Hand-over note after the visit to the pumping works.

They need a floor-standing low-voltage switchboard line-up that takes one 1,000 kVA transformer (400 V, 50 Hz, three phases, neutral, earth) and shares it among the site's circuits. The neutral carries half the phase current at most. Load is continuous, in a room at 35 °C.

**Circuits**
- Two of 550 A, two of 220 A and four of 50 A. The small ones draw 130 A together, all eight 900 A.
- Motors: five of 11 kW, one of 30, one of 45; also one 140 A circuit. An electrician must exchange any of these eight units without tools, pulling 250 N at most, while the others stay live. No unit may come out under load. Its controls must be testable with the power contacts apart.
- About 75 kvar of power-factor correction, in steps.

**Main breaker:** withdrawable, and our own make so that spares stay in our hands. Its trip electronics may be bought.

**Fault level:** the consultant fixes 50 kA for 1 s, 105 kA peak, because a second transformer may be paralleled. IEC 61439 applies.

**Room**
- 4.3 m long, 0.8 m deep over the handles, 2.3 m high; 1,300 kg on the floor.
- The goods lift takes nothing longer than 2.8 m.
- 150 mm stays free behind. Operation and cable connection are from the front.
- Cables rise through the floor. The supply lands on standard 80 mm bar ends with four M12 holes, 40 mm apart.
- Pipes overhead drip: IP31. With a door open, no finger may reach a phase conductor.

**Business:** 200 line-ups a year, a mid-priced product. We are a switchgear builder with our own sheet-metal and copper shop. Large sheets don't fit our deburring drum and are brushed by hand, and any tool must pay for itself at this volume.

**Design reasoning**

**What the current and the fault ask of the copper**

1,000 kVA at 400 V is 1,443 A, so I rate the board at the next step, 1,600 A. I hold the main bars to 2 A/mm². A 60 x 10 bar would run at 1,443 / 600 = 2.4. An 80 x 10 bar runs at 1.8, and at 2.0 with the full 1,600 A. The neutral, at half current, can be 60 x 10. The earth bar is 40 x 10.

The fault decides the supports. The main bars lie one above the other at 185 mm centres, so the peak force is 0.87 x 0.2 x 105² / 185 = 10.4 N/mm, and it bends each bar across its 80 mm width. The longest span between supports is 592 mm. Taken as a simple beam, and through a pair of bolt holes, that gives about 58 MPa.

The incomer's bars are harder. They stand face to face at 85 mm, where the force is 22.6 N/mm against the thin way of the bar. Hung from the breaker's terminals alone, the supply links would be 470 mm cantilevers at more than 1,800 MPa. Three combs of glass-polyester laminate, 20 thick, therefore tie the phases together. I estimate 170 MPa in the copper with them, but not everywhere. L1's link runs 393 mm free above the top comb, 248 of them beside L2. As a simple beam it would bear about 244 MPa there, and half-hard copper yields at about 200, so it needs another brace.

**A row that comes apart in the right place**

One frame for everything would be 3.85 m long and would not enter the lift. I use five welded sections: 425 for the incomer, then 1,000 each for fixed feeders, capacitors and plug-in units, then 425 for control. They travel as two groups, 1,425 and 2,425 long.

Splitting the bars at the same seam would put their joint at a partition. I split them 105 mm to the left, inside the feeders' cable way, where a fitter reaches the bolts through the cable door. The longer group then has bars that overhang, and measures 2.53 m.

The main bars run along the upper rear. Low down they would lie in the way of the cables, so only neutral and earth run there, where the cables need them.

The feeder and drawer columns each have three risers, 60 x 10. At 900 A the feeders' risers carry 1.5 A/mm². The two large feeders get 630 A breakers, the next two 250 A. The four small ones are 63 A miniature breakers behind a 160 A fuse switch, because they can't break 50 kA themselves.

The capacitor cans are rated 25 kvar at 440 V. At 400 V each gives 25 x (400/440)² = 20.7 kvar, so four steps give 83.

**Changing a starter beside live bars**

Fixed starters behind isolators would be cheaper, but someone would have to unscrew wires next to live terminals. I choose drawers that plug in on both sides, supply and motor. Eight equal drawers of 300 would need 2,400 mm of height. Two of 300, one of 225 and five of 150 take 1,575.

Each pole has two forked clamps of hard copper alloy, one for each side, with four fingers each. A finger is 9 wide and 1.5 thick, bears about 44 from the clamp's back, and is sprung 1.5: 3 x 130,000 x 2.5 x 1.5 / 44³ = 17 N. Six clamps at a friction of 0.3 need about 120 N. The wedge that pushes the shutter aside works against a spring of 29 N at most.

A cam on the switch shaft stands in a slot of the shelf until the handle is almost at off, so a drawer can't move under load. The latch catches at 45 mm, with about 30 mm of air before the bars and the control plug still made, and again at 90 mm. As the drawer leaves, a spring slides a shutter over the risers and the outgoing blades.

**The breaker we make ourselves**

Closing by hand directly would let the operator's arm set the speed, which is wrong when closing onto a fault. A lever therefore charges a spring of 26 J, and a button releases it. Each pole has four main fingers with silver-nickel tips and one arcing finger of tungsten-copper, each on its own spring of 79 N. A main finger's tail is about twice as long as its way to the contact, so the fault's own current loop presses the contact shut. Twelve steel plates above each pole split the arc.

A screw of pitch 2 racks the breaker out by 70 mm in 35 turns. This leaves 54 mm between its conductors and the fixed clusters. Between the two ends a ramp holds the trip shaft turned, so the breaker opens before its plug-in connections part and can't be closed on the way.

We buy the trip unit, sensors, finger clusters, braids and roller clutches.

**Making it 200 times**

- Every line-up has 32 posts, so 6,400 a year suggest a roll-formed section. Doors, panels and frames are laser cut and bent from 1.5 and 2 mm steel, which needs no dedicated tools.
- Main bars, risers and incomer links are drawn bar, sawn and drilled. The smaller feeder links are cut and bent.
- Eight drawers per line-up make 1,600 contact blocks a year, which suggests an injection mould. Handles and terminal covers are moulded too. These shapes need draft and even walls, mostly 2 to 3 mm.
- Riser supports are compression moulded. The combs, only 600 a year, are routed from sheet.
- Latch parts of the breaker are investment cast and hardened.
- Moulded-case breakers, contactors, relays, capacitors, bar supports and lamps are bought.

Assembly runs from the inside out. The frames are welded, coated and screwed together. Combs and bars go in, then the incomer. The feeder and drawer cells are built on the bench and slid in from the front, followed by the drawers, mounting plates and terminal covers. Doors come next; headers, roofs, rear and end panels close the row.

**Against the brief**

- Current: met by section, 1.8 A/mm² in the main bars. The short feeder links run at up to 2.3 and the drawers' clamps at 2.6. The temperature rise at 35 °C, with an estimated 1,800 W of losses, is to be tested.
- Fault level and IEC 61439: to be tested, once L1's link in the incomer has its further brace. After that link, the risers worry me most. At 100 mm centres they see 19.2 N/mm. Without a support at the lowest drawer's seam, the drawer risers would span 345 mm clear and bear up to 286 MPa as a simple beam. Half-hard bar yields at about 200. Halfway up the feeders' risers one support would leave spans of 305 mm, so two stand there. Every clear span is now 280 mm or less: 19.2 x 280² / 8 / 1,000 = 188 MPa. A 10 mm tapped hole in the feeders' lowest span, 260 long, makes it 195 there. That is too near the yield, so all six risers are hard bar, which yields at about 250.
- Circuits: met by rated current, with 630, 250 and 63 A breakers, a 250 A breaker for the 140 A unit and a starter for each motor. Some run continuously at 88% of their rating, so their derating for the heat inside must be checked, and any that falls short replaced by a larger one. Correction: met, 83 kvar in four steps. Its miniature breakers break only 25 kA and stand behind a 250 A breaker. Unless the maker confirms that pair for 50 kA, fuses must go in front.
- Drawer exchange: interlock and test position are met. No tools are needed, but a drawer that has been locked needs its key. The 250 N is to be tested; I expect about 150.
- Main breaker: missed. It racks out, but it can't yet be taken out safely, or be trusted to close onto a fault. Our own make is met only in part, because finger clusters, braids and roller clutches are bought as well as the trip electronics. May these stay bought if we hold a stock of them? Its breaking capacity is to be tested. The closing spring has only about 1.1 times the torque it needs at the worst point, and its hooks bear about 1,000 MPa. It could stall on a fault and burn the operator, so a stronger spring with stouter hooks has to be worked out; the lever will pull harder, and the breaker's front may have to widen, since the present spring clears its side by only 2 mm. There are no pull-out rails: its cover and two stop bolts come off, and it is lifted by its sling holes. Until the sling holds it, it could fall, so pull-out rails with end stops must carry it clear of the cassette. It has no auxiliary plug, and its racking crank is still to be drawn.
- Size: met. 3.86 m over the end screws, 0.70 m from rotary handles to rear screws, 2.03 m high; longest piece 2.53 m.
- Mass: met by estimate, 1,100 kg.
- IP31: to be tested. The roofs are closed. The grille slots are 2.5 mm wide, but so is the test probe, so they must be made narrower.
- Fingers: screens and shutters cover the phase bars; to be probed. Neutral and earth lie open in the cable ways.
- Front access: met for operation and cables. The bolts between risers and main bars, and those of the incomer's and feeders' links, go in from the rear, where 150 mm is too little to work, so their conical washers must keep them tight. The signal conduit crosses the transport split and has to be drawn back for the journey.
- Supply ends: met, four holes of 13.5 at 40 mm.
- Price and payback of the tools: not costed. Moulds for single parts, such as the main breaker's front, serve only 200 pieces a year. Each mould, and the rolls for the posts, must be costed before it is ordered, and any that doesn't pay must give way to machined or bent parts. Hand brushing of the large sheets is labour I haven't removed.

The model that follows doesn't have the stronger closing spring, the pull-out rails, the brace for L1's link or the narrower slots yet. I won't release it until all four are in.

design.py (build123d, millimetres) builds the pieces and their assembly, and ends with product, the parts list, where each made piece names the folder of its shop programs. Its other words: bodies: what moves as one, the first standing still; joins: how the copies of a body hold; joints: a tree, each at 0 in the pose drawn; stops: copies that meet at the end of a range; loops: pins that close a linkage; couples: gears, screws, belts and cables; followers: pushed along until they touch; springs: their two ends; order: each copy with the way it comes from, and how far; show: about six seconds of the product at work; stands: false if it is held, hung or bolted down; mounted: what a wall, door or bench holds; slings: cloth or cord fast to two bodies; yearly: how many are made in a year; spec: the ratings, loads, sizes and flows of such a product; drives: what moves each axis; tools: tool points with their payload; harnesses: wires and cables with their ends, holds and runs, cut to length. Part 1 of 8:

FILE: design.py
"""Low-voltage switchgear line-up, 400 V 1600 A: incomer, fixed feeders, capacitors, drawers and control."""

import math
from collections import defaultdict, namedtuple
from itertools import accumulate

from build123d import *


# Line-up. x runs from the left end, y from the frame's front rearward.
NARROW, WIDE, DEPTH, HEIGHT = 425, 1000, 600, 2000
CELL_BAY, PLATE_BAY = 575, 725
SLIM_BAY = WIDE - PLATE_BAY
SECTIONS = {"incomer": (NARROW,), "feeder": (CELL_BAY, NARROW), "capacitor": (PLATE_BAY, SLIM_BAY), "drawer": (CELL_BAY, NARROW), "control": (NARROW,)}
LEFT = dict(zip(SECTIONS, accumulate(map(sum, SECTIONS.values()), initial=0)))
MIDDLE = {name: LEFT[name] + bays[0] / 2 for name, bays in SECTIONS.items()}  # of each section's first bay
LENGTH = sum(map(sum, SECTIONS.values()))
THICK, THIN = 2, 1.5  # sheet; the inside radius of a bend is one thickness
PILOT, CLEAR = 4.3, 6.5  # for thread-forming screws 5.5
SHOULDER, SHOULDER_CLEAR, SHOULDER_THREAD = 8, 8.5, 8  # of the screws that hold hollow covers
SMALL_PILOT, SMALL_CLEAR = 3.7, 5.5  # for thread-forming screws 4.8
COLLAR_THREAD, COLLAR = 5, 1.8  # M5 in an extruded collar of this height
WALL, DRAFT = 2.5, 1  # of mouldings and die castings
PEG_BARB = 0.4  # of the rails' sprung pegs

# Frame
RIM = 45  # height of the base and top frames
POST_FACE, POST_SIDE, POST_STEP, POST_DEPTH = 40, 48, 14, 90
POST_ROW, PITCH, CAGE_HOLE = 70, 25, (9.5, 9.5)  # the mounting holes in an upright's flange; the spare ones take cage nuts
BAYING_Y, BAYING_CLEAR_Z = 32, (75, 1425)  # each faces a pilot hole of the neighbour, which stands upside down
COVER_INSET, COVER_Z = 30, (85, 760, 1240, 1915)
REAR_SCREW_Z = (COVER_Z[0], *COVER_Z[2:])
CORNER_HOLE, CORNER_HEAD, CORNER_HEIGHT, EYE_THREAD = 24, 16, 62, 12
OPENING_INSET, OPENING_DEPTH, ROOF_INSET = 65, 440, 5  # the roof and its opening
STRUT_REACH, STRUT_HOLE_DROP, STRUT_WEB_HOLE, STRUT_Y = 45.5, 16, 19, (55, 545)  # depth struts
STRUT_PLAY, STRUT_LEAD = 4, (8, 24)  # the right struts stand back by the welded frame's tolerance; the lead-in at a strut's ends
PANEL_INSET, PANEL_GAP, PANEL_DEPTH, PANEL_SCREW_Z = 51, 2, POST_STEP - THICK, (87.5, 687.5, 1312.5, 1912.5)
PARTITION_SCREWS, PARTITION_TONGUES = [(POST_ROW, 1837.5), (DEPTH - POST_ROW, 1287.5)], (130, 470)  # it stands in the base's slots
PARTITION_NOTCH_Y, SIDE_SCREEN_Z = 458, (523, 1926)
ENTRY, ENTRY_Y, CLEAT_Z = (245, 300), 30, {"incomer": (320,), "feeder": (600, 1100), "drawer": (950,)}  # opening for a cable flange, and its place in the deck; the cleat rails
HEADER_Z, HEADER_HEIGHT, HEADER_SCREW_INSET = 1975, 55, 54
HEADER_SCREW_Z = (HEADER_Z + HEIGHT) / 2

# Doors
FRONT, GAP = 25, 3  # the door faces lie at y = -FRONT; GAP lies to each side of a seam
SEAL, SEAL_FREE, SEAL_WIDTH = 4, 6, 23  # gasket, squeezed and free
CAP_Y = (-10, FRONT / 2 - THIN)  # the header's end cap, from the header's middle
DOOR_LOW, DOOR_HIGH = 25, HEADER_Z
INCOMER_SEAMS = (DOOR_LOW, 675, 1325, DOOR_HIGH)
FEEDER_SEAMS = (DOOR_LOW, 325, 525, 925, 1525, 1825, DOOR_HIGH)
TALL_HINGES, INCOMER_HINGES = (158, 1000, 1842), (158, 533, 1467, 1842)
FEEDER_HINGES = tuple(z for low, high in zip(FEEDER_SEAMS[:5], FEEDER_SEAMS[1:]) for z in (low + 50, high - 50))
HINGE_X, HINGE_Y, HINGE_HEIGHT, HINGE_FORK, HINGE_SCREW, HINGE_NOTCH, DOOR_SWING = 8, 29, 40, 13.4, 3, 19, 130
PIN, PIN_BORE, HINGE_BORE = 4, 4.1, 4.5  # the pins, and their running bores in handle levers and hinges
HINGE_SLOT, KNUCKLE, HINGE_NECK = (6.2, 8), HINGE_FORK - 1, 6.5  # the slot lets each block be set to its leaf
LOCK_INSET = 53  # handles and locks, from the seam
FEEDER_LOCKS = (175, 425, 725, 1075, 1375, 1675)
SLOT, SLOT_PITCH, GRILLE_ROWS, GRILLE_MARGIN = (25, 2.5), (30, 7), 19, 95
HANDLE = (32, 220)
SPINDLE_RISE, LEVER_PIVOT, LEVER_LIFT = 80, 12.5, 30  # the spindle lies above the handle's middle
HANDLE_DECK, LEVER_FACE, COLLAR_SEAT = 6, 20, 4  # in front of the door
HANDLE_BOSS, HANDLE_RIB, HANDLE_SCREWS, LEVER_PIN = (24, 36), (1.8, 70), (-50, -157), 28
SPINDLE, SPINDLE_EYE, SPINDLE_END, CAM_THREAD = 12, 10, FRONT + 8, (5, 12)
SPINDLE_Z = HEIGHT / 2 + SPINDLE_RISE
BARREL, BARREL_Z, BARREL_DISC, BARREL_DISC_Y, KEY_PORT = 11, -130, 17.4, (-11.3, -8.5), 21  # the handle's lock, from the spindle; the key's hole in the lever
LEVER_HOOK, LEVER_HOOK_Z = (8, 3.5), (-5.9, -9.1, -12.6)  # its width and its barb's thickness; the barb's tip, root and back, from the lock
LEVER_SLIDE = 2.9  # before it is pinned, the lever slides this far to hook in
CRANK = 19  # the crank pins lie this far beside and above the spindle
ROD_Y, ROD = 8, (20, 3)  # behind the door's face; width and thickness
CAM_WEB_Y, CAM_TONGUE_Y = (ROD_Y + ROD[1] + 0.2, ROD_Y + ROD[1] + 4), (FRONT + THICK + 0.2, SPINDLE_END + 0.2)
CAM_HUB, CAM_TONGUE, CAM_RAMP = 14.5, (40, 18), (7.5, 3.5)  # the ramps' length and rise
ROD_GUIDES, ROD_GUIDE_EYE, ROD_SLOT_Y, ROD_KEYHOLE = (160, 1840), 64, 10, 2 * CRANK + 10
ROD_BITE, ROD_RAMP = 6, (16, 6)  # a rod lies so far behind the frame's edge; its tip is bent back to this length and rise
ROTARY, RING, SHAFT, SOCKET = 88, 72, 8, 8.4
SHAFT_SEAT = (SHAFT - 0.04, SHAFT - 0.04)  # a light press fit; the square carries the torque
KEY_PIN, KEY_PIN_Y, KEYHOLE = (3, 22), -5, (14, 5)  # the shaft's cross pin lies before the door, and passes its keyhole only when the breaker is off
SHAFT_FLOAT = 3.5  # a feeder's shaft may stand this much proud or short in its door handle
RING_FACE, RING_BACK, RING_FLANGE, GRIP_DISC = -17, -14, -6, 56  # y from the panel's face; diameter
ROTARY_SCREWS, GRIP_TENON, GRIP_CATCH = [(-33, -33), (33, 33)], (9.7, 28), 18.5
Grip = namedtuple("Grip", "wide front back")  # front and back: the side view as (y, z), from the top down
GRIPS = {
    "knob": Grip(15, [(-42, 25), (-42, -25)], []),
    "grip": Grip(20, [(-58, 25), (-58, -46)], [(-38, -46)]),
    "lever": Grip(26, [(-68, 25), (-68, -30), (-60, -92)], [(-42, -40)]),
}
BREAKER_WINDOW, BREAKER_FRAME, BREAKER_Z = (190, 300), (256, 360), 990

# Fixed feeders: frame size, x from the bay's middle, z
FEEDER_X = {630: 70, 250: 8}
FEEDERS = ((630, 165, "Rotary lever"), (250, 415, "Rotary grip"), (630, 725, None), (250, 1225, None))

Door = namedtuple("Door", "bay low high side hinges handle grille", defaults=(None, None))  # side 1: hinged at the left
DOORS = {
    "Incomer lower door": Door(NARROW, *INCOMER_SEAMS[:2], 1, INCOMER_HINGES[:2], 345, 152),
    "Incomer upper door": Door(NARROW, *INCOMER_SEAMS[2:], 1, INCOMER_HINGES[2:], 1650),
    "Feeder door A": Door(CELL_BAY, *FEEDER_SEAMS[0:2], 1, FEEDER_HINGES[0:2]),
    "Feeder door B": Door(CELL_BAY, *FEEDER_SEAMS[1:3], 1, FEEDER_HINGES[2:4]),
    "Feeder door C": Door(CELL_BAY, *FEEDER_SEAMS[2:4], 1, FEEDER_HINGES[4:6]),
    "Feeder door D": Door(CELL_BAY, *FEEDER_SEAMS[3:5], 1, FEEDER_HINGES[6:8]),
    "Feeder door E": Door(CELL_BAY, *FEEDER_SEAMS[4:6], 1, FEEDER_HINGES[8:10]),
    "Cable door": Door(NARROW, DOOR_LOW, DOOR_HIGH, -1, TALL_HINGES, HEIGHT / 2),
    "Wide door": Door(PLATE_BAY, DOOR_LOW, DOOR_HIGH, 1, TALL_HINGES, HEIGHT / 2, 166),
    "Slim door": Door(SLIM_BAY, DOOR_LOW, DOOR_HIGH, -1, TALL_HINGES, HEIGHT / 2, 166),
    "End door": Door(NARROW, DOOR_LOW, DOOR_HIGH, 1, TALL_HINGES, HEIGHT / 2, 166),
}

# Drawer column
DRAWER_HEIGHTS = (300, 300, 225, 150, 150, 150, 150, 150)
DRAWER_SEAMS = tuple(accumulate(DRAWER_HEIGHTS, initial=215))
FASCIA, FASCIA_WALL, AXIS_Z = (548, 146), 2.5, 75  # the controls stand in a row AXIS_Z above the drawer's seam
KEY_X, ROTARY_X, LAMP_HOLE, LAMP_DEPTH = -207, -76, 22.5, 42
AMBER_X, TRIP_X, LAMP_X = (0, 35), 130, (165, 200)
LABEL = (-27, 148, 40)  # from, to, height
FASCIA_SCREWS = [(-160, 30), (-160, 116), (160, 30)]  # round the grip by which the drawer is pulled
RIB, RIB_RADIUS, RIB_Z = (356, 28, 3), 8, {"drawer": 216, "blank": 105}  # embossed: length, width and height
VENT_Z = {"low": (DOOR_LOW, 68), "top": (1943, DOOR_HIGH - 1)}
VENT_SCREW_X, VENT_SCREW_Z = 240, {"low": 35.5, "top": 1962}

# Bars
BAR, MAIN_WIDTH, MAIN_Y, MAIN_Z, MAIN_PITCH = 10, 80, 480, 1655, 185  # thickness; MAIN_Y is the front face
BAR_EDGE = 1  # the edge radius of drawn copper bar, EN 13601
PHASE_Z = (MAIN_Z + MAIN_PITCH, MAIN_Z, MAIN_Z - MAIN_PITCH)
BAR_START, BAR_SPLIT, MAIN_END, BAR_END = 50, 1320, 3630, 3720
NEUTRAL_WIDTH, NEUTRAL_Z, EARTH_WIDTH, EARTH_Z, INSULATOR = 60, 230, 40, 130, 40
EARTH_Y = DEPTH - POST_DEPTH - BAR
SUPPORT_LENGTH, SUPPORT_HEIGHT, SUPPORT_HOLES, SUPPORT_OFFSET = 456, 50, 220, 29
SUPPORT_X = {NARROW: (-129,), CELL_BAY: (-112.5,), PLATE_BAY: (-279, 221), SLIM_BAY: ()}  # from each bay's middle
BOLT, BOLT_HOLE, BOLT_PAIR, LINK_BOLT_X, LINK_BOLT_Y = 12, 13.5, 40, 45, 433
TAPPED_BAR, LINK_LEG = 15, 60  # thickness of the copper that takes a thread M12; the legs of the risers' angles
RISER_X, RISER_Y, RISER_Z = (-195, -95, 5), (390, 450), (72, PHASE_Z[0] + MAIN_WIDTH / 2)
RISER_HOLDS = {"feeder": (355, 650, 870, 1085, 1300, 1525, 1790), "drawer": (215, 440, 740, 1040, 1340, 1790)}
RISER_FOOT_Z, RISER_BRACE_Z, HOLD_THICK, HOLD_Y, TENON_Y, TENON_OUT = 75, 1580, 20, (378, 462), (396, 444), 2.5
SUPPLY_LUGS, FEEDER_LUGS, STRUT_SLOT = (70, 110, 150, 275, 315, 355), (*range(-178, -30, 29), 38, 170), (24, 186)  # on neutral and earth: from the left end, and from a cable way's middle
TAP_X, TAP_PITCH, LOW_TAP_X = {"capacitor": 0, "control": -70}, 35, 30  # lugs on the main bars, and on neutral and earth, from the bay's middle
TAP_THREAD, TAP_Z, PALM = 8, sum(PHASE_Z[1:]) / 2, 2  # the cables pass their plates at this height; a lug's thickness

BAR_SCREEN_Z, BAR_SCREEN_EAR, BAR_SCREEN_INSET = (1400, 1990), 36, (STRUT_REACH + 3, POST_STEP + 6)  # its ears stand so far left of its bay's edges
BAR_SCREEN_Y, JOINT_WINDOW, JOINT_COVER = 462.2, (110, 476), (132, 498, 20)  # the screen's face; the window before the transport joint, and its cover

# Incomer
POLE_X, LINK_X, LINK_Y = (-85, 0, 85), (-72.5, 12.5, 97.5), (370, RISER_Y[1])
TERMINAL_Z, TERMINAL_BOLT_Y = (130, 270), (390, 430)  # above the cassette's underside
SUPPLY_END_Z, COMB_Z, BEARER_Z, TRANSFORMER_Z = 460, (560, 1387), 800, (640, 690, 640)
COMB_THICK, TRANSFORMER = 20, (110, 115)
COMB_BACK, COMB_ROOT, COMB_ROOT_Y = (110, 95), 30, 31  # the corner of a comb's spine; the round roots of its slots
INCOMER_SHELF_Z, INCOMER_SHELF_END, INCOMER_SHELF_LIP = (682, 1357), 340, 36
LINK_SCREEN_SCREW_Y, LINK_SCREEN_TILT, SIDE_STRIP_Y = 300, 30, 290  # the upper screen is tilted to pass under the top frame
COMB_WINDOW = (268, COMB_THICK + 4)  # in the lower screen, for a comb's spine
LINK_SCREENS = {"Lower link screen": (59, INCOMER_SHELF_Z[0] - INCOMER_SHELF_LIP - 1, COMB_Z[0]), "Upper link screen": (INCOMER_SHELF_Z[1], HEIGHT - 7.5, COMB_Z[1])}  # foot, top and strut
COMB_SCREW_X, COMB_Y = NARROW / 2 - POST_STEP - STRUT_WEB_HOLE, sum(LINK_Y) / 2

# The air breaker's cassette; z from its underside
PLATE = 3  # sheet of the cassette and the breaker
CASSETTE_Z, CASSETTE_HEIGHT, CASSETTE_IN, CASSETTE_Y, CASSETTE_RIM = 830, 420, 146.5, (15, 245), 80  # CASSETTE_IN: to the base's inner face
CASSETTE_BOLTS = [(x, y) for x in (-100, 100) for y in (90, 205)]
STAB, STAB_KEY, STAB_END = (15, 60), 10, 272  # section of conductors and terminals; the hole that keys them; where the breaker's end
TERMINAL_Y, TERMINAL_KEY_Y, CLUSTER_Y, CLUSTER_POCKET = 296, 338, (256, 316), (32, 70)
PAWL_Y, PAWL_HOLE = 308, (6, 3)  # a cluster's two pawls catch in holes of this diameter and depth in the terminal's edges
REAR_WALL, REAR_WALL_Y, REAR_WALL_SCREWS = (267, 350), (322, 327), [(x, z) for x in (-110, 110) for z in (52, 368)]
SCREEN, SCREEN_TRAVEL, SCREEN_WINDOW = (232, 280), 26, (19, 66)  # the shutter
SCREEN_Y, SCREEN_DRIVE_Z, SCREEN_LUG_X = (CASSETTE_Y[1] + 0.3, CASSETTE_Y[1] + 0.3 + THICK), sum(TERMINAL_Z) / 2, (-21, -16)
RAMP_X, RAMP_Y = (27, 58), (276, 316)  # the wedge that opens the shutter
RUNNER_Z, RUNNER_X, SLIDE_LENGTH, SLIDE_Y, SLIDE_PEG, SLIDE_SLIT = 20, 143, 210, 130, 10, (24, 2)
STOP_BOLT, STOP_BOSS = 8, 14  # the two bolts that end the racking travel, and the rails' bosses round them
SPIGOT, SPIGOT_Z, SLIDE_FEET = 14, (44, 64), (4, 12)  # the chassis' two steel tongues, which enter the cassette's base; thickness and pitch of a rail's feet
RACK_Z, RACK_TRAVEL, RACK_THREAD, RACK_PITCH, RACK_FLATS, RACK_NECK = 40, 70, 16, 2, 17, 12
RACK_RELIEF, RACK_NUT_THREAD = (13, 5), 19  # the relief's diameter and width; depth of the nut's two M8
RACK_Y, RACK_NUT, RACK_NUT_Y, RACK_NUT_SCREWS = (-22, 160, 180, 278), (50, 25), CASSETTE_BOLTS[1][1], (-16, 16)  # the screw's head, shoulder, thread and tip

FEELER_X, FEELER_AT, FEELER, FEELER_KEYHOLE = (-37, -34), (95, PLATE + 5.5), 10, 8  # the interlock slide; the centre of its foot, and its arms' width
FEELER_RAMP, FEELER_SLOPE, FEELER_RAMP_Y, FEELER_SCREW_Y = (20, 6), 35, (26.5, 93.5), (41, 54)  # the bar that lifts it between the ends of the travel

# The air breaker's face
BREAKER_FACE, BUTTON_X, BUTTON_Z, BUTTON, BUTTON_TRAVEL, FLAG_Z, RACK_FLAG_X, RACK_PORT = -33, (2, 30), 201, (22, 18), 8, 167, 36, 32
TRIP_UNIT, TRIP_UNIT_AT, CHARGE_X, CHARGE_WIDE, CHARGE_SWING = (66, 120), (-53, 195), 69, 28, 60
FINGER_POCKET_Y, FINGER_POCKET_Z = BREAKER_FACE + 20, (221, 258)  # behind the charging lever's tip: the lever's heel is its floor and back, a hood of the fascia its sides and top
CRANK_STOW, CRANK_STOW_AT, CRANK_STOW_DEPTH = 12, (-62, RACK_Z), 50
BREAKER_LABELS = {"Rating plate": (0, 283), "Circuit tag": (-4, 112)}

# Its poles; places in the side view are (y, z), and angles run from y toward z
BULKHEAD_Y, BULKHEAD_FLANGE, CHASSIS_IN, CHASSIS_TOP, CHASSIS_EARTH = 106, 42, 126, 335, (215, 56)
HOUSING, HOUSING_Z, HOUSING_Y, HOUSING_WALL, CHAMBER = (246, 316), 226, (BULKHEAD_Y + PLATE, 227), 5, 67
HOUSING_SCREWS = [(x / 2, z) for x in POLE_X[::2] for z in (90, 290)]
SHELL_SCREWS = [(-103, 52), (103, 52), (POLE_X[2] / 2, 318)]
LINK_WINDOWS = (((22, 136), [(0, 174)]), ((34, 44), [(-6, 146)]))
POLE_PIVOT, POLE_SWING, WIPE, JOURNAL = (182, 130), 15, 6, 68  # degrees: the crossbar's swing, and the fingers' turn in it after the contacts have met
CONTACT_Y, CONDUCTOR_Y, CONDUCTOR_KEY_Y, FIXED_CONTACT = 204, (200, 214), 231, (50, 30)
FINGER_AT, FINGER_PIN, FINGER_Y, FINGER_TAIL_Z, FINGER_STOP_Z = (188, 224), 60, (177, 197), 166, (177, 183)
MAIN_FINGER, ARCING_FINGER, FINGER_X = (10, 250), (8, 272), (-19.4, -9.2, 9.2, 19.4)  # each finger's thickness, and the height of its contact
TIP, FINGER_TIP, FIXED_TIP = 2, (MAIN_FINGER[0], 8), (FIXED_CONTACT[0], 12)  # the silver-nickel pads: thickness and faces
SHUNT, SHUNT_Z, CRADLE = (48, 20), 112, 49.8
CROSSBAR_Y, CROSSBAR_Z, CROSSBAR_LUG = (148, 156, 160), (82, 254), (136, 225)  # y: its face, floor and rim
CRADLE_RIB_Z, BAFFLE_GAP, BAFFLE_Y = (192, 200), 0.7, (144, 166)  # the rib across each cradle's face; the middle cradle's edges run this close to two baffles, which end at BAFFLE_Y
CONTACT_SPRING_Z, OPENING_SPRING_Z, PIVOT_HOLE = 241, 93, 8.2
CHUTE_Z, CHUTE_Y, SPLITTER, SPLITTERS, SPLITTER_PITCH, SPLITTER_Y = (282, 378), (114.3, 221.7), (56, 88), 12, 7, 160.5
HORN_TONGUE, HORN_TONGUE_AT = 10, (153, 303)  # the first plate's runner: its width, and its tip over the open arcing finger
SENSOR, SENSOR_THICK, SENSOR_SEAT = (50, 94), 14, (STAB[0] + 10, STAB[1] + 10)
SENSOR_WIRE_Z, SENSOR_WIRE_X, SENSOR_TIES = 61, -84, (205, 150)

# Its mechanism
CHEEK_IN, CHEEK_Y, CHEEK_Z, LAYER, PIVOT = 13, -8, (78, 302), 10, 8  # LAYER: width of the cam, roller and hatchet
CAMSHAFT, CAMSHAFT_AT, CAMSHAFT_X, CLUTCH, CLUTCH_BOSS, CROSS_PIN = 16, (42, 120), (-56, 82), (22, 26), 32, 5
CAM_HIGH, CAM_LOW, CAM_DWELL, ROLLER, CHARGED = 44, 22, (-166, 66), 20, 196  # the spring is charged after this turn
CAM_OFFSETS, CAM_WIPE, ECCENTRIC, ECCENTRIC_END = (6, 12.4), 45, (37, 6.5), 42  # of the flank's two arcs, and the gentle one's angle; diameter and offset of the stop disc's hub
HUB, SPRING_CRANK, STOP_DISC, CLUTCH_SEAT = 26, 18, (26, 31), CLUTCH[0] - 0.03
CROSS_PIN_X = {"Closing cam": 9, "Spring crank": -47, "Stop disc": 36}
DRIVE_ARM, GUIDE_LINK = (85, 4), (70, 16, 3)  # the radius of the arm's face, and its thickness; the link's centres, width and thickness
HATCHET_AT, HATCHET_PEG, HATCHET_FORK, TRIP_SHAFT, TRIP_TURN, TRIP_SWING = (52, 186), 34, 14, 12, 16, 26
TRIP_AT, TRIP_PLUNGER, TRIP_TAIL = (4.7, 220), (-26, 190), (19, 20)  # the plunger's x and z; the tail's tip lies so far behind and below the axis
CLOSE_AT, CLOSE_TURN, PUSH_Y = (13, 168), 14, TRIP_AT[0] - 2  # the buttons push both latches at PUSH_Y
POST_AT, POST, POST_X, PEG_AT, PEG, PEG_REACH = (80, 280), 14, (-72, 72), (62, 280), 4, 65
BREAKER_PINS = {"Lug pin": (PIVOT, 18), "Hub pin": (CROSS_PIN, 24), "Anchor pin": (PEG, 55), "Flag pin": (CROSS_PIN, 50)}
TRUNNION, SLIP, KNEE_PIN, FLAG_PIN_AT, FLAG_PIVOT = PIVOT - 0.2, 0.03, 25, (88, 178), 16  # SLIP: play of a reamed bore on ground stock
DOWEL_SEAT = PIVOT - 0.03  # grips the knee pin and the finger pins
FLAG_TAIL, FLAG_SHIELD, FLAG_FORK = 4, 5, 58  # the width of a flag's tail at its tip, its shield's thickness, and the radius at which its fork begins
FLAG_TINES = CROSS_PIN + FLAG_TAIL + 2  # between the middles of the fork's tines
ROOT = 0.6  # the least radius in the inside corners of castings and mouldings
HOOK_X = {"camshaft": -65, "trip shaft": -1, "hatchet": 9, "close latch": 30, "charging lever": 60}
POST_GROOVES = {"camshaft": (11, 7.5, HOOK_X["camshaft"]), "interlock slide": (12, PLATE + 0.4, sum(FEELER_X) / 2), "charging lever": (7, 12, HOOK_X["charging lever"])}  # diameter, width and x

Coil = namedtuple("Coil", "outer wire coils free fitted ends", defaults=("closed",))
COILS = {
    "Release spring": Coil(8, 0.8, 14, 38, 29),
    "Shutter spring": Coil(10, 0.8, 20, 85, 40),
    "Drawer shutter spring": Coil(10, 1, 28, 108, 50),  # 13 N when shut, more than a test finger's 10
    "Contact spring": Coil(8, 1.3, 8, 29.5, 23),  # 79 N on each finger with the contacts shut
    "Opening spring": Coil(15, 2.2, 6, 44, 30),
    "Closing spring": Coil(48, 6.5, 12, 146, 162.5, "hooks"),  # gives 26 J; charged, its hooks bear 1000 MPa
    "Latch spring": Coil(7, 0.8, 50, 52, 70, "hooks"),
    "Lever spring": Coil(10, 1.2, 100, 138, 170, "hooks"),
}

# Cells
CELL = CELL_BAY - 2 * STRUT_REACH  # outside width; it passes between the uprights
CELL_IN = CELL / 2 - THIN  # to a wall's inner face
CELL_Y, CELL_Z, CELL_STRUTS = (15, 462), (55, 1945), (495, 1930)
CELL_SCREW_Y = {"feeder": (100, 200), "drawer": (100, 300)}
BACK_Y, BACK_FLANGE = {"feeder": 230, "drawer": 370}, 17
SHELF_TOP, SHELF_LIP = 4, 17  # the top lies above the seam
SHELF_NOSE, SHELF_LAP = (490, 10), 510  # a feeder shelf's front: its width and depth between the uprights, and its lip's width before them
LUG, LUG_Y = (30, 11), (50, 200)  # lanced from the drawer cell's walls: width and length
TONGUE_X, TONGUE, SIDE_TONGUE = (-145, 145), 30, (20, 40)  # a shelf's tongues lie in the back, and over this span of y in both walls
LINK_PASS_X, LINK_JOG_Y, FEEDER_BOLT_Y = RISER_X[1] - BAR / 2, 330, 403
FEEDER_LINK, FEEDER_LINK_TIP = {630: (30, 8), 250: (20, 5)}, {630: 13.5, 250: 8.5}
CABLE_WINDOW_Y, CABLE_WINDOWS = (105, 222), {**{z: {630: 170, 250: 104}[amps] for amps, z, _ in FEEDERS}, 1762: 90}  # the height of each, by its middle
TUNNELS, PAD_RECESS = {630: (22, (30, 64)), 250: (18, (30,))}, 0.12  # the load terminals' bore, and their heights above the back; the line terminals' share of the case's length
FUSE_SWITCH, FUSE_SWITCH_AT, FUSE_PITCH, FUSE_SCREWS, FUSE_FLOOR = (89, 143, 75), (-70, 1580), 27, [(-13.5, -25), (13.5, 25)], 4  # size NH000
COVER_X, COVER_TAB = -230, 12  # the left end of a feeder's clear cover; the width of its tabs
TAB_SLOT = (COVER_TAB + 0.2, THICK + 0.4)
ROTOR_Y, ROTOR, ROTOR_PIN = 90, 14, 7  # the front of every rotary drive, its rotor's length, and the place of the rotor's cross pin

# Moulded-case breakers: width, height, depth, pole pitch, between fixing holes, terminal screw, depth of the rotary drive
Breaker = namedtuple("Breaker", "wide high deep pitch holes screw drive")
BREAKERS = {125: Breaker(76, 130, 70, 25, 90, 6, 40), 250: Breaker(105, 161, 86, 35, 110, 8, 54), 630: Breaker(140, 255, 110, 45, 180, 10, 30)}
WITH_DRIVE = ("Rotary", "Drawer")  # the kinds that have a rotary drive
RAIL_HEIGHT, RAIL, SHORT_RAIL = 7.5, 300, 175  # DIN rail 35 x 7.5 and its lengths
Rail = namedtuple("Rail", "z long x", defaults=(0,))
FEEDER_RAIL = Rail(1740, RAIL, 70)
FOOT, MOUTH = 5.5, 2  # a device's foot reaches this far behind the rail's face; depth of a terminal's mouth
Device = namedtuple("Device", "wide high deep nose shoulder front top bottom", defaults=("", "1 3 5", "2 4 6"))
COIL_AND_CONTACTS, TRIP_CONTACTS = "A1 A2 13 14 21 22", "95 96 97 98"
INPUTS, OUTPUTS = ([f"{kind}{k}" for k in range(1, 13)] for kind in "IQ")
STRIP_WAYS = " ".join(f"{group}{k}" for group in ("N", "PE", "P", "M") for k in (1, 2, 3))  # bridged in threes; P and M carry 24 V
RAIL_DEVICES = {  # with the nose's height, the shoulders' depth and three rows of terminals
    "Motor breaker": Device(45, 100, 102.5, 50, 70, "11 98 23 24"),
    "Contactor 25": Device(45, 94, 97, 56, 70, COIL_AND_CONTACTS),
    "Overload relay": Device(45, 94, 92, 56, 70, TRIP_CONTACTS),
    "Contactor 65": Device(55, 114, 130, 68, 91, COIL_AND_CONTACTS),
    "Contactor 95": Device(70, 130, 135, 84, 91, COIL_AND_CONTACTS),
    "Capacitor contactor": Device(55, 114, 130, 68, 91),
    "Large overload relay": Device(56, 96, 120, 56, 91, TRIP_CONTACTS),
    "Miniature breaker": Device(53.4, 85, 68, 45, 44),
    "Control breaker": Device(53.4, 85, 68, 45, 44),
    "Fuse holder": Device(53.4, 85, 68, 45, 44),
    "Test block": Device(41, 72, 56, 40, 44, "", "I1 I2 I3 S2 PE", "I1 I2 I3 S2"),
    "Surge protector": Device(72, 90, 66, 45, 44, "", "L1 L2 L3 N PE", "L1 L2 L3 N1 N2 PE1 PE2"),  # its poles are wired through
    "Energy meter": Device(72, 90, 65, 45, 44, "", "I1 I2 I3 S2", "L1 L2 L3 N A B"),
    "Control supply": Device(40, 125, 113, 85, 44, "", "L N PE", "P M"),
    "Controller": Device(110, 100, 75, 70, 44, "", " ".join(["A", "B", *INPUTS]), " ".join(["P", "M", *OUTPUTS])),
    "Terminal strip": Device(122.4, 60, 47, 33, 44, "", STRIP_WAYS, STRIP_WAYS),
    "End clamp": Device(9.5, 50, 26, 20, 14, "", "", ""),
}
PUSH_IN = ("Motor breaker", "Contactor 25", "Overload relay")  # their terminals all open to the front
COMB_PIN, COMB_FEED = (5, 1.5, 12), 46  # of a comb busbar; its feed terminals stand this far from the breakers

# Drawers; z from the drawer's seam
TRAY_HALF, TRAY_DEPTH, TRAY_Z = 234, 335, (7, 134)
GUIDE_Y, GUIDE_LENGTH, GUIDE_PEG_X, GUIDE_PEGS, GUIDE_PLAY, GUIDE_SLIT = 175, 320, 226, 240, 0.6, (1.6, 50)
TEST_TRAVEL, PARKED_TRAVEL, DRAWER_TRAVEL = 45, 90, 460
BRIDGE_Y = {None: 200, 125: 200, 250: 230}  # by breaker; None is the motor breaker
ROW_X, ROW_Z = {None: ROTARY_X - RAIL_DEVICES["Motor breaker"].wide / 2, 125: 50}, {150: AXIS_Z, 225: 105, 300: 120}  # the row of devices: its left end, and its height by the drawer's
PASS_X, STARTER_TIES = 199, [(-162, 112.5), (120, 37.5)]  # the bridge's windows for wires, and its ties
EARTH_SET, CLAMP_SET = 3, 1.9  # degrees by which the earth contact and the clamps' legs are bent further than they sit
Strip = namedtuple("Strip", "wide thick tab leaf")  # an earth contact; from its screw to its tab, and to its crest
DRAWER_STRIP, BREAKER_STRIP = Strip(40, 0.8, 10, 35), Strip(44, 1.5, 14, 60)  # they conduct like 25 and 53 mm2 of copper
EARTH_AT = (305, AXIS_Z)  # the earth contact's screw as y and z
INTERLOCK_Y, INTERLOCK_THICK, INTERLOCK_CAM, INTERLOCK_SLOT = 56, 3, (80, 60), 94  # the cam's radius and angle
LATCH_PIVOT, LATCH_Z, LATCH_THICK, LATCH_TOOTH_Y, LATCH_TURN = (212, 16), 46, 9.6, 120, 4
PADDLE, PADDLE_X, PADDLE_DEPTH, PADDLE_POCKET = (17, 70), 48, 16, (11.5, 55)  # x from the pivot
SPRING_Y, SPRING_SEAT_X, BRACKET_THICK = 60, 178, 2.5
CLAMP_Y, CLAMP_HEIGHT, SHROUD, SHROUD_END = 350, 20, (26, 25.4), 406
SHROUD_AIR = {"shutter": 2, "barrier": 6}  # above and below the shrouds; the steel keeps off the clamps in their open slots
CLAMP_FLARE, SHROUD_MOUTH = 10.4, (22.6, 8)  # from the middle to a finger's tip; the width and depth of the funnel round the tips
OUT_X, OUT_Z, OUT_BEND_Y, OUT_END_X = 190, (35, 72, 109), 432, 320
OUT_WINDOW, OUT_SCREWS = ((388, 446), (20, 124)), [(453.5, OUT_Z[1])]
OUT_HOOK, OUT_HOOK_Y = (3, 8), 394  # the block's two hooks reach behind teeth of the wall, which end here
OUT_FLANGE, OUT_COLLAR, BLADE_HOLES = 4, (-20, 34), [(5, 262), (8.4, 309)]  # the blade's holes: diameter and x
HOOD_WIDE, HOOD_Y, HOOD_DIVIDER = 41, -4, 1.6  # a terminal cover's middle lies before the blades
HOODS = {"Terminal cover": (115, 11.5), "Large terminal cover": (165, 17.5)}  # length and exit holes: for cores to 35 mm2, and to 120 mm2
BLOCK, BLOCK_WALL, CLAMP_WINDOW, CLAMP_SLIT = (430, 116), 3, (12.4, CLAMP_HEIGHT + 0.4), (2, 38)
CLAMP_POCKET, LANCE, LANCE_SLOT = (19, CLAMP_WINDOW[1]), 5, 3  # a lance is cut free in each shroud's top and bottom
IN_Z = 40
CLAMPS = [(x, IN_Z) for x in RISER_X] + [(OUT_X, z) for z in OUT_Z]
LANCE_SLOTS = [(x + side * (LANCE + LANCE_SLOT) / 2, z) for x, z in CLAMPS for side in (-1, 1)]
LEAD_HOLE, SPRUE_CLEAR = 15, 12  # the hole for a clamp's lead; the tray's hole over the block's sprue mark
BLOCK_SCREWS, CONTROL_AT, CONTROL_PLUG, SOCKET_FLOAT = [(-145, 95), (145, 50)], (100, 90), (50, 12), 0.5
BUSH_AT, BUSH, BUSH_BORE = (397, 130), 13, 9  # in the outgoing block, for the control wires
WEDGE_X, WEDGE_Y, WEDGE_THICK = (88, 130), (SHROUD_END + 4, 460), 6  # the drawer's wedge, which pushes the shutter aside; its ramp lies over WEDGE_Y
SHUTTER_X, SHUTTER_Z, SHUTTER_TRAVEL, SHUTTER_SEAT = (RISER_X[0] + SHROUD[0] / 2 + 2, CELL_IN - 2.5), (8, 133), 32, (-80, CONTROL_AT[1])  # open; its spring's seat in the barrier
SHUTTER_STUD, SHUTTER_WINGS, SHUTTER_LIFT, SHUTTER_STUDS = (10, 5.6), (4, 12), 3.5, [(x, z) for x in (-130, 150) for z in (18, 124)]

# Mounting plates
PLATE_Y, PLATE_Z, PLATE_SCREW_Y = 370, (300, 1990), 400
PLATE_RAILS = {"capacitor": [Rail(900, RAIL), Rail(1120, RAIL)], "control": [Rail(900, SHORT_RAIL), Rail(1150, SHORT_RAIL), Rail(1400, RAIL), Rail(1620, SHORT_RAIL, 45)]}
CAPACITOR_BREAKER_Z, CAPACITOR_Z, CAPACITOR_Y, CAPACITOR_X = 1380, 380, 290, (-210, -70, 70, 210)
DUCT, DUCT_Z, DUCT_SLOT = (250, 40), (1015, 1280), 13

# Ways of the wires
TIE_SLOT, TIE_PITCH = (6, 3), 9  # a cable tie goes through two such slots
TAP_WINDOW = (110, 30)  # for the cables from the bars
TRUNK_Y, TRUNK_Z, TRUNK_HOLE = 353, 1875, 40  # the conduit that joins the sections
TRUNK_TIES = {"capacitor": (-260, -130, 0, 130, 260), "control": (-120, -20, 80)}
TRANSFORMER_TIES, SOCKET_TIE_Z = (1560, 1180), 162
SIDE_TIE_Y, FRONT_TIES, FRONT_TIE_Z = 110, (110, -48), 101  # of a drawer's control wires
COIL_X, COIL_Z, COIL_TIES, STEP_TIE_Z = 200, 990, (1790, 1420, 1050), 680  # on the capacitor plate
LOOM_X, LOOM_TIES, NEUTRAL_TIES = 148, (1150, 1565), (360, 700)  # on the control plate
LOOM_BEND = 40  # the cables' turn from the trunk down that plate
BOND_AT = (20, 1530)  # the surge protector's own earth screw on that plate
LUG_RISE, LUG_REACH = {16: 4.5, 25: 5.3, 50: 6.6}, 3  # by mm2, a cable's axis above the bar; the palm's middle lies so far beside its bolt


# ---------------------------------------------------------------- features

ACROSS = {"x": "yz", "y": "xz", "z": "xy"}  # the two coordinates of a sketch that lies square to each axis
CENTRE = ((0, 0),)


def sketch_plane(axis, at):
    return {"x": Plane.YZ.offset(at), "y": Plane.XZ.offset(-at), "z": Plane.XY.offset(at)}[axis]


def figure(axis, at, size, spots=CENTRE, r=0):
    """A sketch of circles (a diameter), rectangles (a pair) or polygons (a list), with corners of radius r."""
    with BuildSketch(sketch_plane(axis, at)) as sketch:
        with Locations(*spots):
            if isinstance(size, list):
                Polygon(*size, align=None)
            elif not isinstance(size, tuple):
                Circle(size / 2)
            elif r == min(size) / 2:
                SlotOverall(max(size), min(size), rotation=90 * (size[1] > size[0]))
            elif r:
                RectangleRounded(*size, r)
            else:
                Rectangle(*size)
        if r and isinstance(size, list):
            fillet(sketch.vertices(), r)
    return sketch.sketch


def raised(sketch, axis, span, mode=Mode.ADD, draft=0, r=0):
    """Extrudes a sketch along the axis over the span. With draft (degrees) it narrows toward the span's end."""
    way = Vector(*[(a == axis) * (span[1] - span[0]) for a in "xyz"])
    solids = [Solid.extrude(face, way) for face in sketch.faces()]
    if draft:
        root = Plane(sketch.faces()[0].center(), z_dir=way)
        solids = [solid.draft(solid.faces().sort_by(Axis(root.origin, way))[1:-1], root, draft) for solid in solids]
    if r:
        solids = [solid.fillet(r, [edge for edge in solid.edges() if abs((edge % 0).dot(way.normalized())) > 0.5]) for solid in solids]
    add(solids, mode=mode)


def pad(axis, span, size, spots=CENTRE, r=0, draft=0, mode=Mode.ADD):
    """Walls with a mould's draft keep their corner radius from end to end."""
    after = r if 0 < abs(draft) <= 2 * DRAFT and isinstance(size, tuple) and r < min(size) / 2 else 0
    raised(figure(axis, span[0], size, spots, r - after), axis, span, mode, draft, after)


def cut(axis, span, size, spots=CENTRE, r=0, draft=0):
    pad(axis, span, size, spots, r, draft, Mode.SUBTRACT)


def block(x, y, z, mode=Mode.ADD):
    with Locations((min(x), min(y), min(z))):
        Box(*(abs(b - a) for a, b in (x, y, z)), align=Align.MIN, mode=mode)


def notch(x, y, z):
    block(x, y, z, Mode.SUBTRACT)


def both(size, middle=0):
    return middle - size / 2, middle + size / 2


def row(count, pitch, middle=0):
    return [middle + (k - (count - 1) / 2) * pitch for k in range(count)]


def grid(us, vs):
    return [(u, v) for u in us for v in vs]


def polar(radius, angle):
    return radius * math.cos(math.radians(angle)), radius * math.sin(math.radians(angle))


def beyond(point, radius, angle):
    return tuple(at + step for at, step in zip(point, polar(radius, angle)))


def seen_from(origin, *points):
    return [(u - origin[0], v - origin[1]) for u, v in points]


def heading(start, end):
    return math.degrees(math.atan2(end[1] - start[1], end[0] - start[0]))


def swung(point, about, angle):
    return beyond(about, math.dist(point, about), heading(about, point) + angle)


def elbow(a, from_a, b, from_b):
    """The point at these distances, to the right of the way from a to b."""
    span = math.dist(a, b)
    return beyond(a, from_a, heading(a, b) - math.degrees(math.acos((from_a**2 + span**2 - from_b**2) / (2 * from_a * span))))


def arm(axis, span, wide, *points):
    """A flat bar with round ends, from point to point."""
    with BuildSketch(sketch_plane(axis, span[0])) as sketch:
        for a, b in zip(points, points[1:]):
            SlotCenterPoint((Vector(a) + Vector(b)) / 2, b, wide)
    raised(sketch.sketch, axis, span)


def tapered_arm(span, ends, tip):
    """A web across x from the origin to its tip. ends: the diameters of its two round ends."""
    root, end = (d / 2 for d in ends)
    flanks = both(2 * math.degrees(math.acos((root - end) / math.hypot(*tip))), heading((0, 0), tip))
    with BuildSketch(sketch_plane("x", span[0])) as sketch:
        with BuildLine():
            right, left = (Line(polar(root, angle), beyond(tip, end, angle)) for angle in flanks)
            TangentArc(right @ 1, left @ 1, tangent=right % 1)
            TangentArc(left @ 0, right @ 0, tangent=-(left % 0))
        make_face()
    raised(sketch.sketch, "x", span)


def coil_spring(name):
    coil = COILS[name]
    with BuildPart() as part:
        pad("z", (0, coil.fitted), coil.outer)
        cut("z", (0, coil.fitted), coil.outer - 2 * coil.wire)
    return part.part


def sector(axis, span, radius, start, end, mode=Mode.ADD):
    with BuildSketch(sketch_plane(axis, span[0])) as sketch:
        with BuildLine():
            CenterArc((0, 0), radius, start, end - start)
            Polyline(polar(radius, end), (0, 0), polar(radius, start))
        make_face()
    raised(sketch.sketch, axis, span, mode)


def blend(d, roots, r=1, axis=Axis.X):
    """Rounds the roots of bosses."""
    for at in roots:
        fillet([edge for edge in edges().filter_by_position(axis, at - 0.1, at + 0.1) if edge.is_closed and abs(edge.length - math.pi * d) < 0.1], r)


def inside_corners(axis):
    return [edge for edge in edges().filter_by(axis) if edge.is_interior]


def round_roots(axis, at, r):
    """Rounds the inside corners in which walls meet a floor at this place on the axis."""
    fillet([edge for edge in edges().filter_by_position(axis, at - 0.01, at + 0.01) if edge.is_interior], r)


def webbed(outline, span, rim, web, ribs):
    """An I section with draft from its middle plane: pockets in both faces leave a rim, a web, and the sketches in ribs."""
    middle = sum(span) / 2
    with BuildSketch() as pockets:
        add(outline)
        offset(amount=-rim, kind=Kind.INTERSECTION)
        for rib in ribs:
            add(rib, mode=Mode.SUBTRACT)
    for face, floor in zip(span, both(web, middle)):
        raised(Pos(0, 0, middle) * outline, "z", (middle, face), draft=DRAFT)
        raised(Pos(0, 0, face) * pockets.sketch, "z", (face, floor), Mode.SUBTRACT, DRAFT, 0.4 * rim)


def turned(*outline):
    """Revolves (radius, z) points about z."""
    revolve(figure("y", 0, list(outline)), Axis.Z)


def folded(axis, span, line, t, inside=None):
    """Sheet or bar of thickness t that follows the middle line. The inside radius of its bends is t unless given, in heavy bar 1.5 t."""
    radius = (inside or (t if t < 6 else 1.5 * t)) + t / 2  # of the middle line
    points = [Vector(*p) for p in line]
    ways = [(b - a).normalized() for a, b in zip(points, points[1:])]
    lefts = [Vector(-w.Y, w.X) for w in ways]
    with BuildSketch(sketch_plane(axis, span[0])) as sketch:
        with BuildLine():
            for side in (t / 2, -t / 2):
                last = points[0] + lefts[0] * side
                for corner, a, b, left_a, left_b in zip(points[1:], ways, ways[1:], lefts, lefts[1:]):
                    setback = radius * math.tan(math.radians(a.get_angle(b)) / 2)
                    start, end = corner - a * setback + left_a * side, corner + b * setback + left_b * side
                    Line(last, start)
                    TangentArc(start, end, tangent=a)
                    last = end
                Line(last, points[-1] + lefts[-1] * side)
            for k in (0, -1):
                Line(points[k] + lefts[k] * t / 2, points[k] - lefts[k] * t / 2)
        make_face()
    raised(sketch.sketch, axis, span)


def tray(axis, span, u, v, t, without=()):
    """A folded tray, u by v outside, with its outer face at span[0] and the flanges' edges at span[1].
    without: the sides that have no flange, such as "+y". Corners are relieved, and closed to a gap of 0.3."""
    way = math.copysign(1, span[1] - span[0])
    floor, sizes = span[0] + way * t / 2, dict(zip(ACROSS[axis], (u, v)))

    def inset(name, by):
        return [edge + inward * by * (sign + name not in without) for edge, inward, sign in zip(sizes[name], (1, -1), "-+")]

    for across, along in (ACROSS[axis], ACROSS[axis][::-1]):
        low, high = inset(across, t / 2)
        flanges = [at for at, sign in zip((low, high), "-+") if sign + across not in without]
        line = [(low, span[1])] * (low in flanges) + [(low, floor), (high, floor)] + [(high, span[1])] * (high in flanges)
        folded(along, inset(along, 2 * t), [p if ACROSS[along][0] == across else p[::-1] for p in line], t)
        for at in flanges:
            block(**{across: both(t, at), along: inset(along, t + 0.2), axis: (span[0] + 2 * way * t, span[1])})


def collars(spots):
    """Extruded and tapped behind a plate whose face is y = 0."""
    pad("y", (THICK, THICK + COLLAR), COLLAR_THREAD + THICK, spots)
    cut("y", (0, THICK + COLLAR), COLLAR_THREAD, spots)


def tie_slots(axis, span, spots, along):
    """For a cable tie at each spot, where the wires run along that axis."""
    k = ACROSS[axis].index(along)
    cut(axis, span, TIE_SLOT[::-1] if k else TIE_SLOT, [(u + k * aside, v + (1 - k) * aside) for u, v in spots for aside in both(TIE_PITCH)])


def tab_slot(span, strip, y, z):
    """For the tab of an earth contact whose screw lies at y and z."""
    cut("x", span, (3 * strip.thick + 0.6, strip.wide + 0.3), [(y + strip.tab - strip.thick, z)])


def split_tabs(places):
    """On the edge of a plastic sheet; at each place a tab points along y and snaps through a steel sheet."""
    half = COVER_TAB / 2
    barb = [(half, 0), (half, THICK + 0.1), (half + 0.7, THICK + 0.1), (half - 1, THICK + 6)]
    with Locations(*places):
        pad("z", both(THICK), barb + [(-u, v) for u, v in barb[::-1]])
        cut("z", both(THICK), (5, 24), r=2.5)
        cut("z", both(THICK), (2, 12), grid(both(COVER_TAB + 2), [-6]))


def sprung_pegs(axis, sheet, wall, d, spots, way, slit):
    """They snap through a sheet that ends at this place on the axis, with one barb that points that way.
    The slit runs on through the wall behind them, so that the barbed half springs on a long strip of it."""
    tip, (u, v) = sheet + math.copysign(3, sheet), (PEG_BARB * share for share in way)
    pad(axis, (0, sheet), d, spots)
    pad(axis, (sheet, tip), (d + abs(u), d + abs(v)), seen_from((-u / 2, -v / 2), *spots), r=d / 2, draft=20)
    for end in (tip, wall):
        cut(axis, (0, end), slit, spots, r=min(slit) / 2, draft=-DRAFT)


def grille(t, columns, rows, middle=0):
    """A field of staggered slots in a front sheet whose face is y = 0."""
    spots = [(u, v) for k, v in enumerate(row(rows, SLOT_PITCH[1], middle)) for u in row(columns - k % 2, SLOT_PITCH[0])]
    field = figure("y", 0, (columns * SLOT_PITCH[0], rows * SLOT_PITCH[1]), [(0, middle)])
    raised(field, "y", (0, t), Mode.SUBTRACT)
    raised(Face(field.wire(), figure("y", 0, SLOT, spots).wires()), "y", (0, t))


# ---------------------------------------------------------------- terminals of bought units

Row = namedtuple("Row", "at out pins pitch")  # along the piece's x
STEP_WAYS = row(4, 17, 40)  # from the capacitor breaker's back


def device_rows(name):
    d, rows = RAIL_DEVICES[name], {}
    for key, pins, side in (("top", d.top, 1), ("bottom", d.bottom, -1)):
        if name in PUSH_IN:
            rows[key] = Row((0, side * (d.high + d.nose) / 4, d.shoulder + FOOT), (0, 0, 1), pins, d.wide / 3)
        elif pins:
            rows[key] = Row((0, side * d.high / 2, round(0.55 * d.shoulder + FOOT)), (0, side, 0), pins, d.wide / len(pins.split()))
    if d.front:
        rows["front"] = Row((0, d.nose / 2 - 5, d.deep + FOOT), (0, 0, 1), d.front, 6)
    if name == "Capacitor contactor":
        rows["coil"] = Row((0, d.high / 2, 12), (0, 1, 0), "A1 A2", 8)
    return rows


def breaker_rows(kind, amps):
    b, high = BREAKERS[amps], pad_place(amps)[1]
    rows = {"top": Row((0, b.high / 2, high), (0, 1, 0), "1 3 5", b.pitch), "bottom": Row((0, -b.high / 2, high), (0, -1, 0), "2 4 6", b.pitch)}
    if kind == "Capacitor":  # a distribution terminal: one row for each step
        bottom = rows.pop("bottom")
        rows.update({f"step {k}": bottom._replace(at=(0, -b.high / 2, depth)) for k, depth in enumerate(STEP_WAYS, 1)})
    if kind in WITH_DRIVE:
        rows["front"] = Row((0, -24, b.deep + b.drive), (0, 0, 1), "11 98 12 14 23 24", 6)  # common, tripped, off, on; and a contact that is shut only while it is on
    return rows


def pad_place(amps):
    """A breaker terminal's distance from the middle, and its face's height above the back."""
    b = BREAKERS[amps]
    return round(0.445 * b.high, 1), round(0.3 * b.deep, 1) + 4

TERMINALS = {
    **{name: device_rows(name) for name in RAIL_DEVICES},
    **{f"{kind} breaker {amps}": breaker_rows(kind, amps) for kind, amps in (("Drawer", 125), ("Drawer", 250), ("Capacitor", 250))},
    **{name: {"rear": Row((0, 0, -LAMP_DEPTH), (0, 0, -1), "1 2", 8)} for name in ("Amber lamp", "Green lamp", "Red lamp", "Start barrel", "Stop barrel")},
    "Control plug": {"front": Row((0, -8, 0), (0, -1, 0), "1 2 3 4 5 6", 7)},
    "Control socket": {"top": Row((0, BUSH_AT[0] - BACK_Y["drawer"], CONTROL_PLUG[1] / 2 + 3), (0, 0, 1), "1 2 3 4 5 6", 7)},
    "Fuse switch": {key: Row((0, side * FUSE_SWITCH[1] / 2, 32), (0, side, 0), pins, FUSE_PITCH) for key, pins, side in (("line", "1 3 5", -1), ("load", "2 4 6", 1))},
    "Comb busbar": {"top": Row((0, COMB_FEED, 0), (0, 1, 0), "L1 L2 L3", 25)},
    "Capacitor": {"rear": Row((0, 21, 216), (0, 1, 0), "L1 L2 L3", 14)},
    "Current transformer": {"rear": Row((0, TRANSFORMER[1] / 2, 15), (0, 1, 0), "S1 S2", 12)},
    "Current sensor": {"bottom": Row((0, SENSOR_THICK / 2, -SENSOR[1] / 2), (0, 0, -1), "S1 S2", 6)},
    "Trip unit": {"rear": Row((-12, 30, -15), (0, 1, 0), "1 2 3 4 5 6", 5)},
}


def mouths(piece):
    for at, out, pins, pitch in TERMINALS[piece].values():
        with BuildSketch(Plane(at, x_dir=(1, 0, 0), z_dir=out)) as sketch:
            with GridLocations(pitch, 0, len(pins.split()), 1):
                Circle(round(0.3 * min(pitch, 25), 1))
        extrude(sketch.sketch, -MOUTH, mode=Mode.SUBTRACT)


# ---------------------------------------------------------------- frame


def eye_holes(width):
    return grid(both(width - 2 * CORNER_HOLE), both(DEPTH - 2 * CORNER_HOLE))


def vent_screws(end):
    """In the rim of a wide frame, from its middle."""
    return [(x, VENT_SCREW_Z[end]) for x in both(2 * VENT_SCREW_X, (CELL_BAY - WIDE) / 2)]


def floor_x(width):
    """The middle of the cable opening, from the section's middle"""
    return (width - NARROW) / 2


def base_frame(widths, rods):
    """Stands on its rim; the uprights are welded to its deck. widths: of its bays; rods: where the doors' rods drop in."""
    width, deck = sum(widths), (RIM - THICK, RIM)
    with BuildPart() as part:
        tray("z", (RIM, 0), both(width), both(DEPTH), THICK)
        if NARROW in widths:
            cut("z", deck, ENTRY, [(floor_x(width), ENTRY_Y)], r=12)
        cut("z", deck, 14, grid(both(width - 120), both(DEPTH - 76)))  # floor anchors M12
        cut("z", deck, 8, grid(both(width - 2 * CORNER_HOLE), both(DEPTH - 2 * POST_ROW)))  # for the welding jig's pins
        cut("z", deck, (THIN + 0.5, TONGUE + 0.4), grid([width / 2 - POST_STEP + THICK + THIN / 2], [y - DEPTH / 2 for y in PARTITION_TONGUES]))
        cut("z", deck, (ROD[0] + 3, ROD[1] + ROD_RAMP[1] + 1), [(u - width / 2, ROD_SLOT_Y + (ROD_RAMP[1] - DEPTH) / 2) for u in rods])
        if CELL_BAY in widths:
            cut("y", (-DEPTH / 2, THICK - DEPTH / 2), PILOT, vent_screws("low"))
    return part.part


def make_narrow_base():
    return base_frame(SECTIONS["control"], [NARROW - LOCK_INSET])


def make_wide_base():
    return base_frame(SECTIONS["drawer"], [CELL_BAY + LOCK_INSET])


def make_capacitor_base():
    return base_frame(SECTIONS["capacitor"], both(2 * LOCK_INSET, PLATE_BAY))


def top_frame(width):
    front = (-DEPTH / 2, THICK - DEPTH / 2)
    with BuildPart() as part:
        tray("z", (0, -RIM), both(width), both(DEPTH), THICK)
        cut("z", (-THICK, 0), (width - 2 * OPENING_INSET, OPENING_DEPTH), r=8)
        cut("z", (-THICK, 0), BOLT_HOLE, eye_holes(width))
        cut("y", front, CLEAR, grid(both(width - 2 * HEADER_SCREW_INSET), [HEADER_SCREW_Z - HEIGHT]))
        if width == WIDE:
            cut("y", front, PILOT, [(x, z - HEIGHT) for x, z in vent_screws("top")])
    return part.part


def make_narrow_top():
    return top_frame(NARROW)


def make_wide_top():
    return top_frame(WIDE)


def upright(bayed):
    """Serves all four corners, two of them upside down. The origin is its outer corner at half height."""
    half, length, t = HEIGHT / 2, HEIGHT - 2 * RIM, THICK / 2
    flange, fixings = (POST_STEP - THICK, POST_STEP), [*PANEL_SCREW_Z, *(z for _, z in PARTITION_SCREWS)]
    hinges, screws = (sorted({side * (z - half) for z in heights for side in (1, -1)}) for heights in (TALL_HINGES + INCOMER_HINGES + FEEDER_HINGES, fixings))
    with BuildPart() as part:
        folded("z", both(length), [(POST_FACE, t), (t, t), (t, POST_SIDE - t), (POST_STEP - t, POST_SIDE - t), (POST_STEP - t, POST_DEPTH)], THICK)
        cut("x", flange, PILOT, grid([POST_ROW], screws))
        cut("x", flange, CAGE_HOLE, [(POST_ROW, z) for z in row(74, PITCH) if z not in screws])  # cabinet frame holes at 25
        cut("y", (0, THICK), PILOT, grid([HINGE_X + HINGE_SCREW], hinges) + [(COVER_INSET, z - half) for z in COVER_Z])
        if bayed:
            cut("x", (0, THICK), CLEAR, [(BAYING_Y, z - half) for z in BAYING_CLEAR_Z])
            cut("x", (0, THICK), PILOT, [(BAYING_Y, half - z) for z in BAYING_CLEAR_Z])
    return part.part


def make_upright():
    return upright(bayed=True)


def make_end_upright():
    """Its side face is the line-up's skin, and has no holes."""
    return upright(bayed=False)


def make_corner_connector():
    """Laps the top frame and the upright, and takes the roof's bolt or an M12 lifting eye"""
    leg, hole = POST_FACE - THICK - 2, CORNER_HOLE - THICK
    with BuildPart() as hollow:
        block((4, 2 * leg), (4, 2 * leg), (-2 * CORNER_HEIGHT, -CORNER_HEAD))
        fillet(hollow.edges(), 4)
    with BuildPart() as part:
        block((0, leg), (0, leg), (-CORNER_HEIGHT, 0))
        chamfer([e for e in part.edges() if min(v.center().length for v in e.vertices()) < 0.1], 2)
        add(hollow.part, mode=Mode.SUBTRACT)
        cut("z", (-CORNER_HEAD, 0), EYE_THREAD, [(hole, hole)])
    return part.part
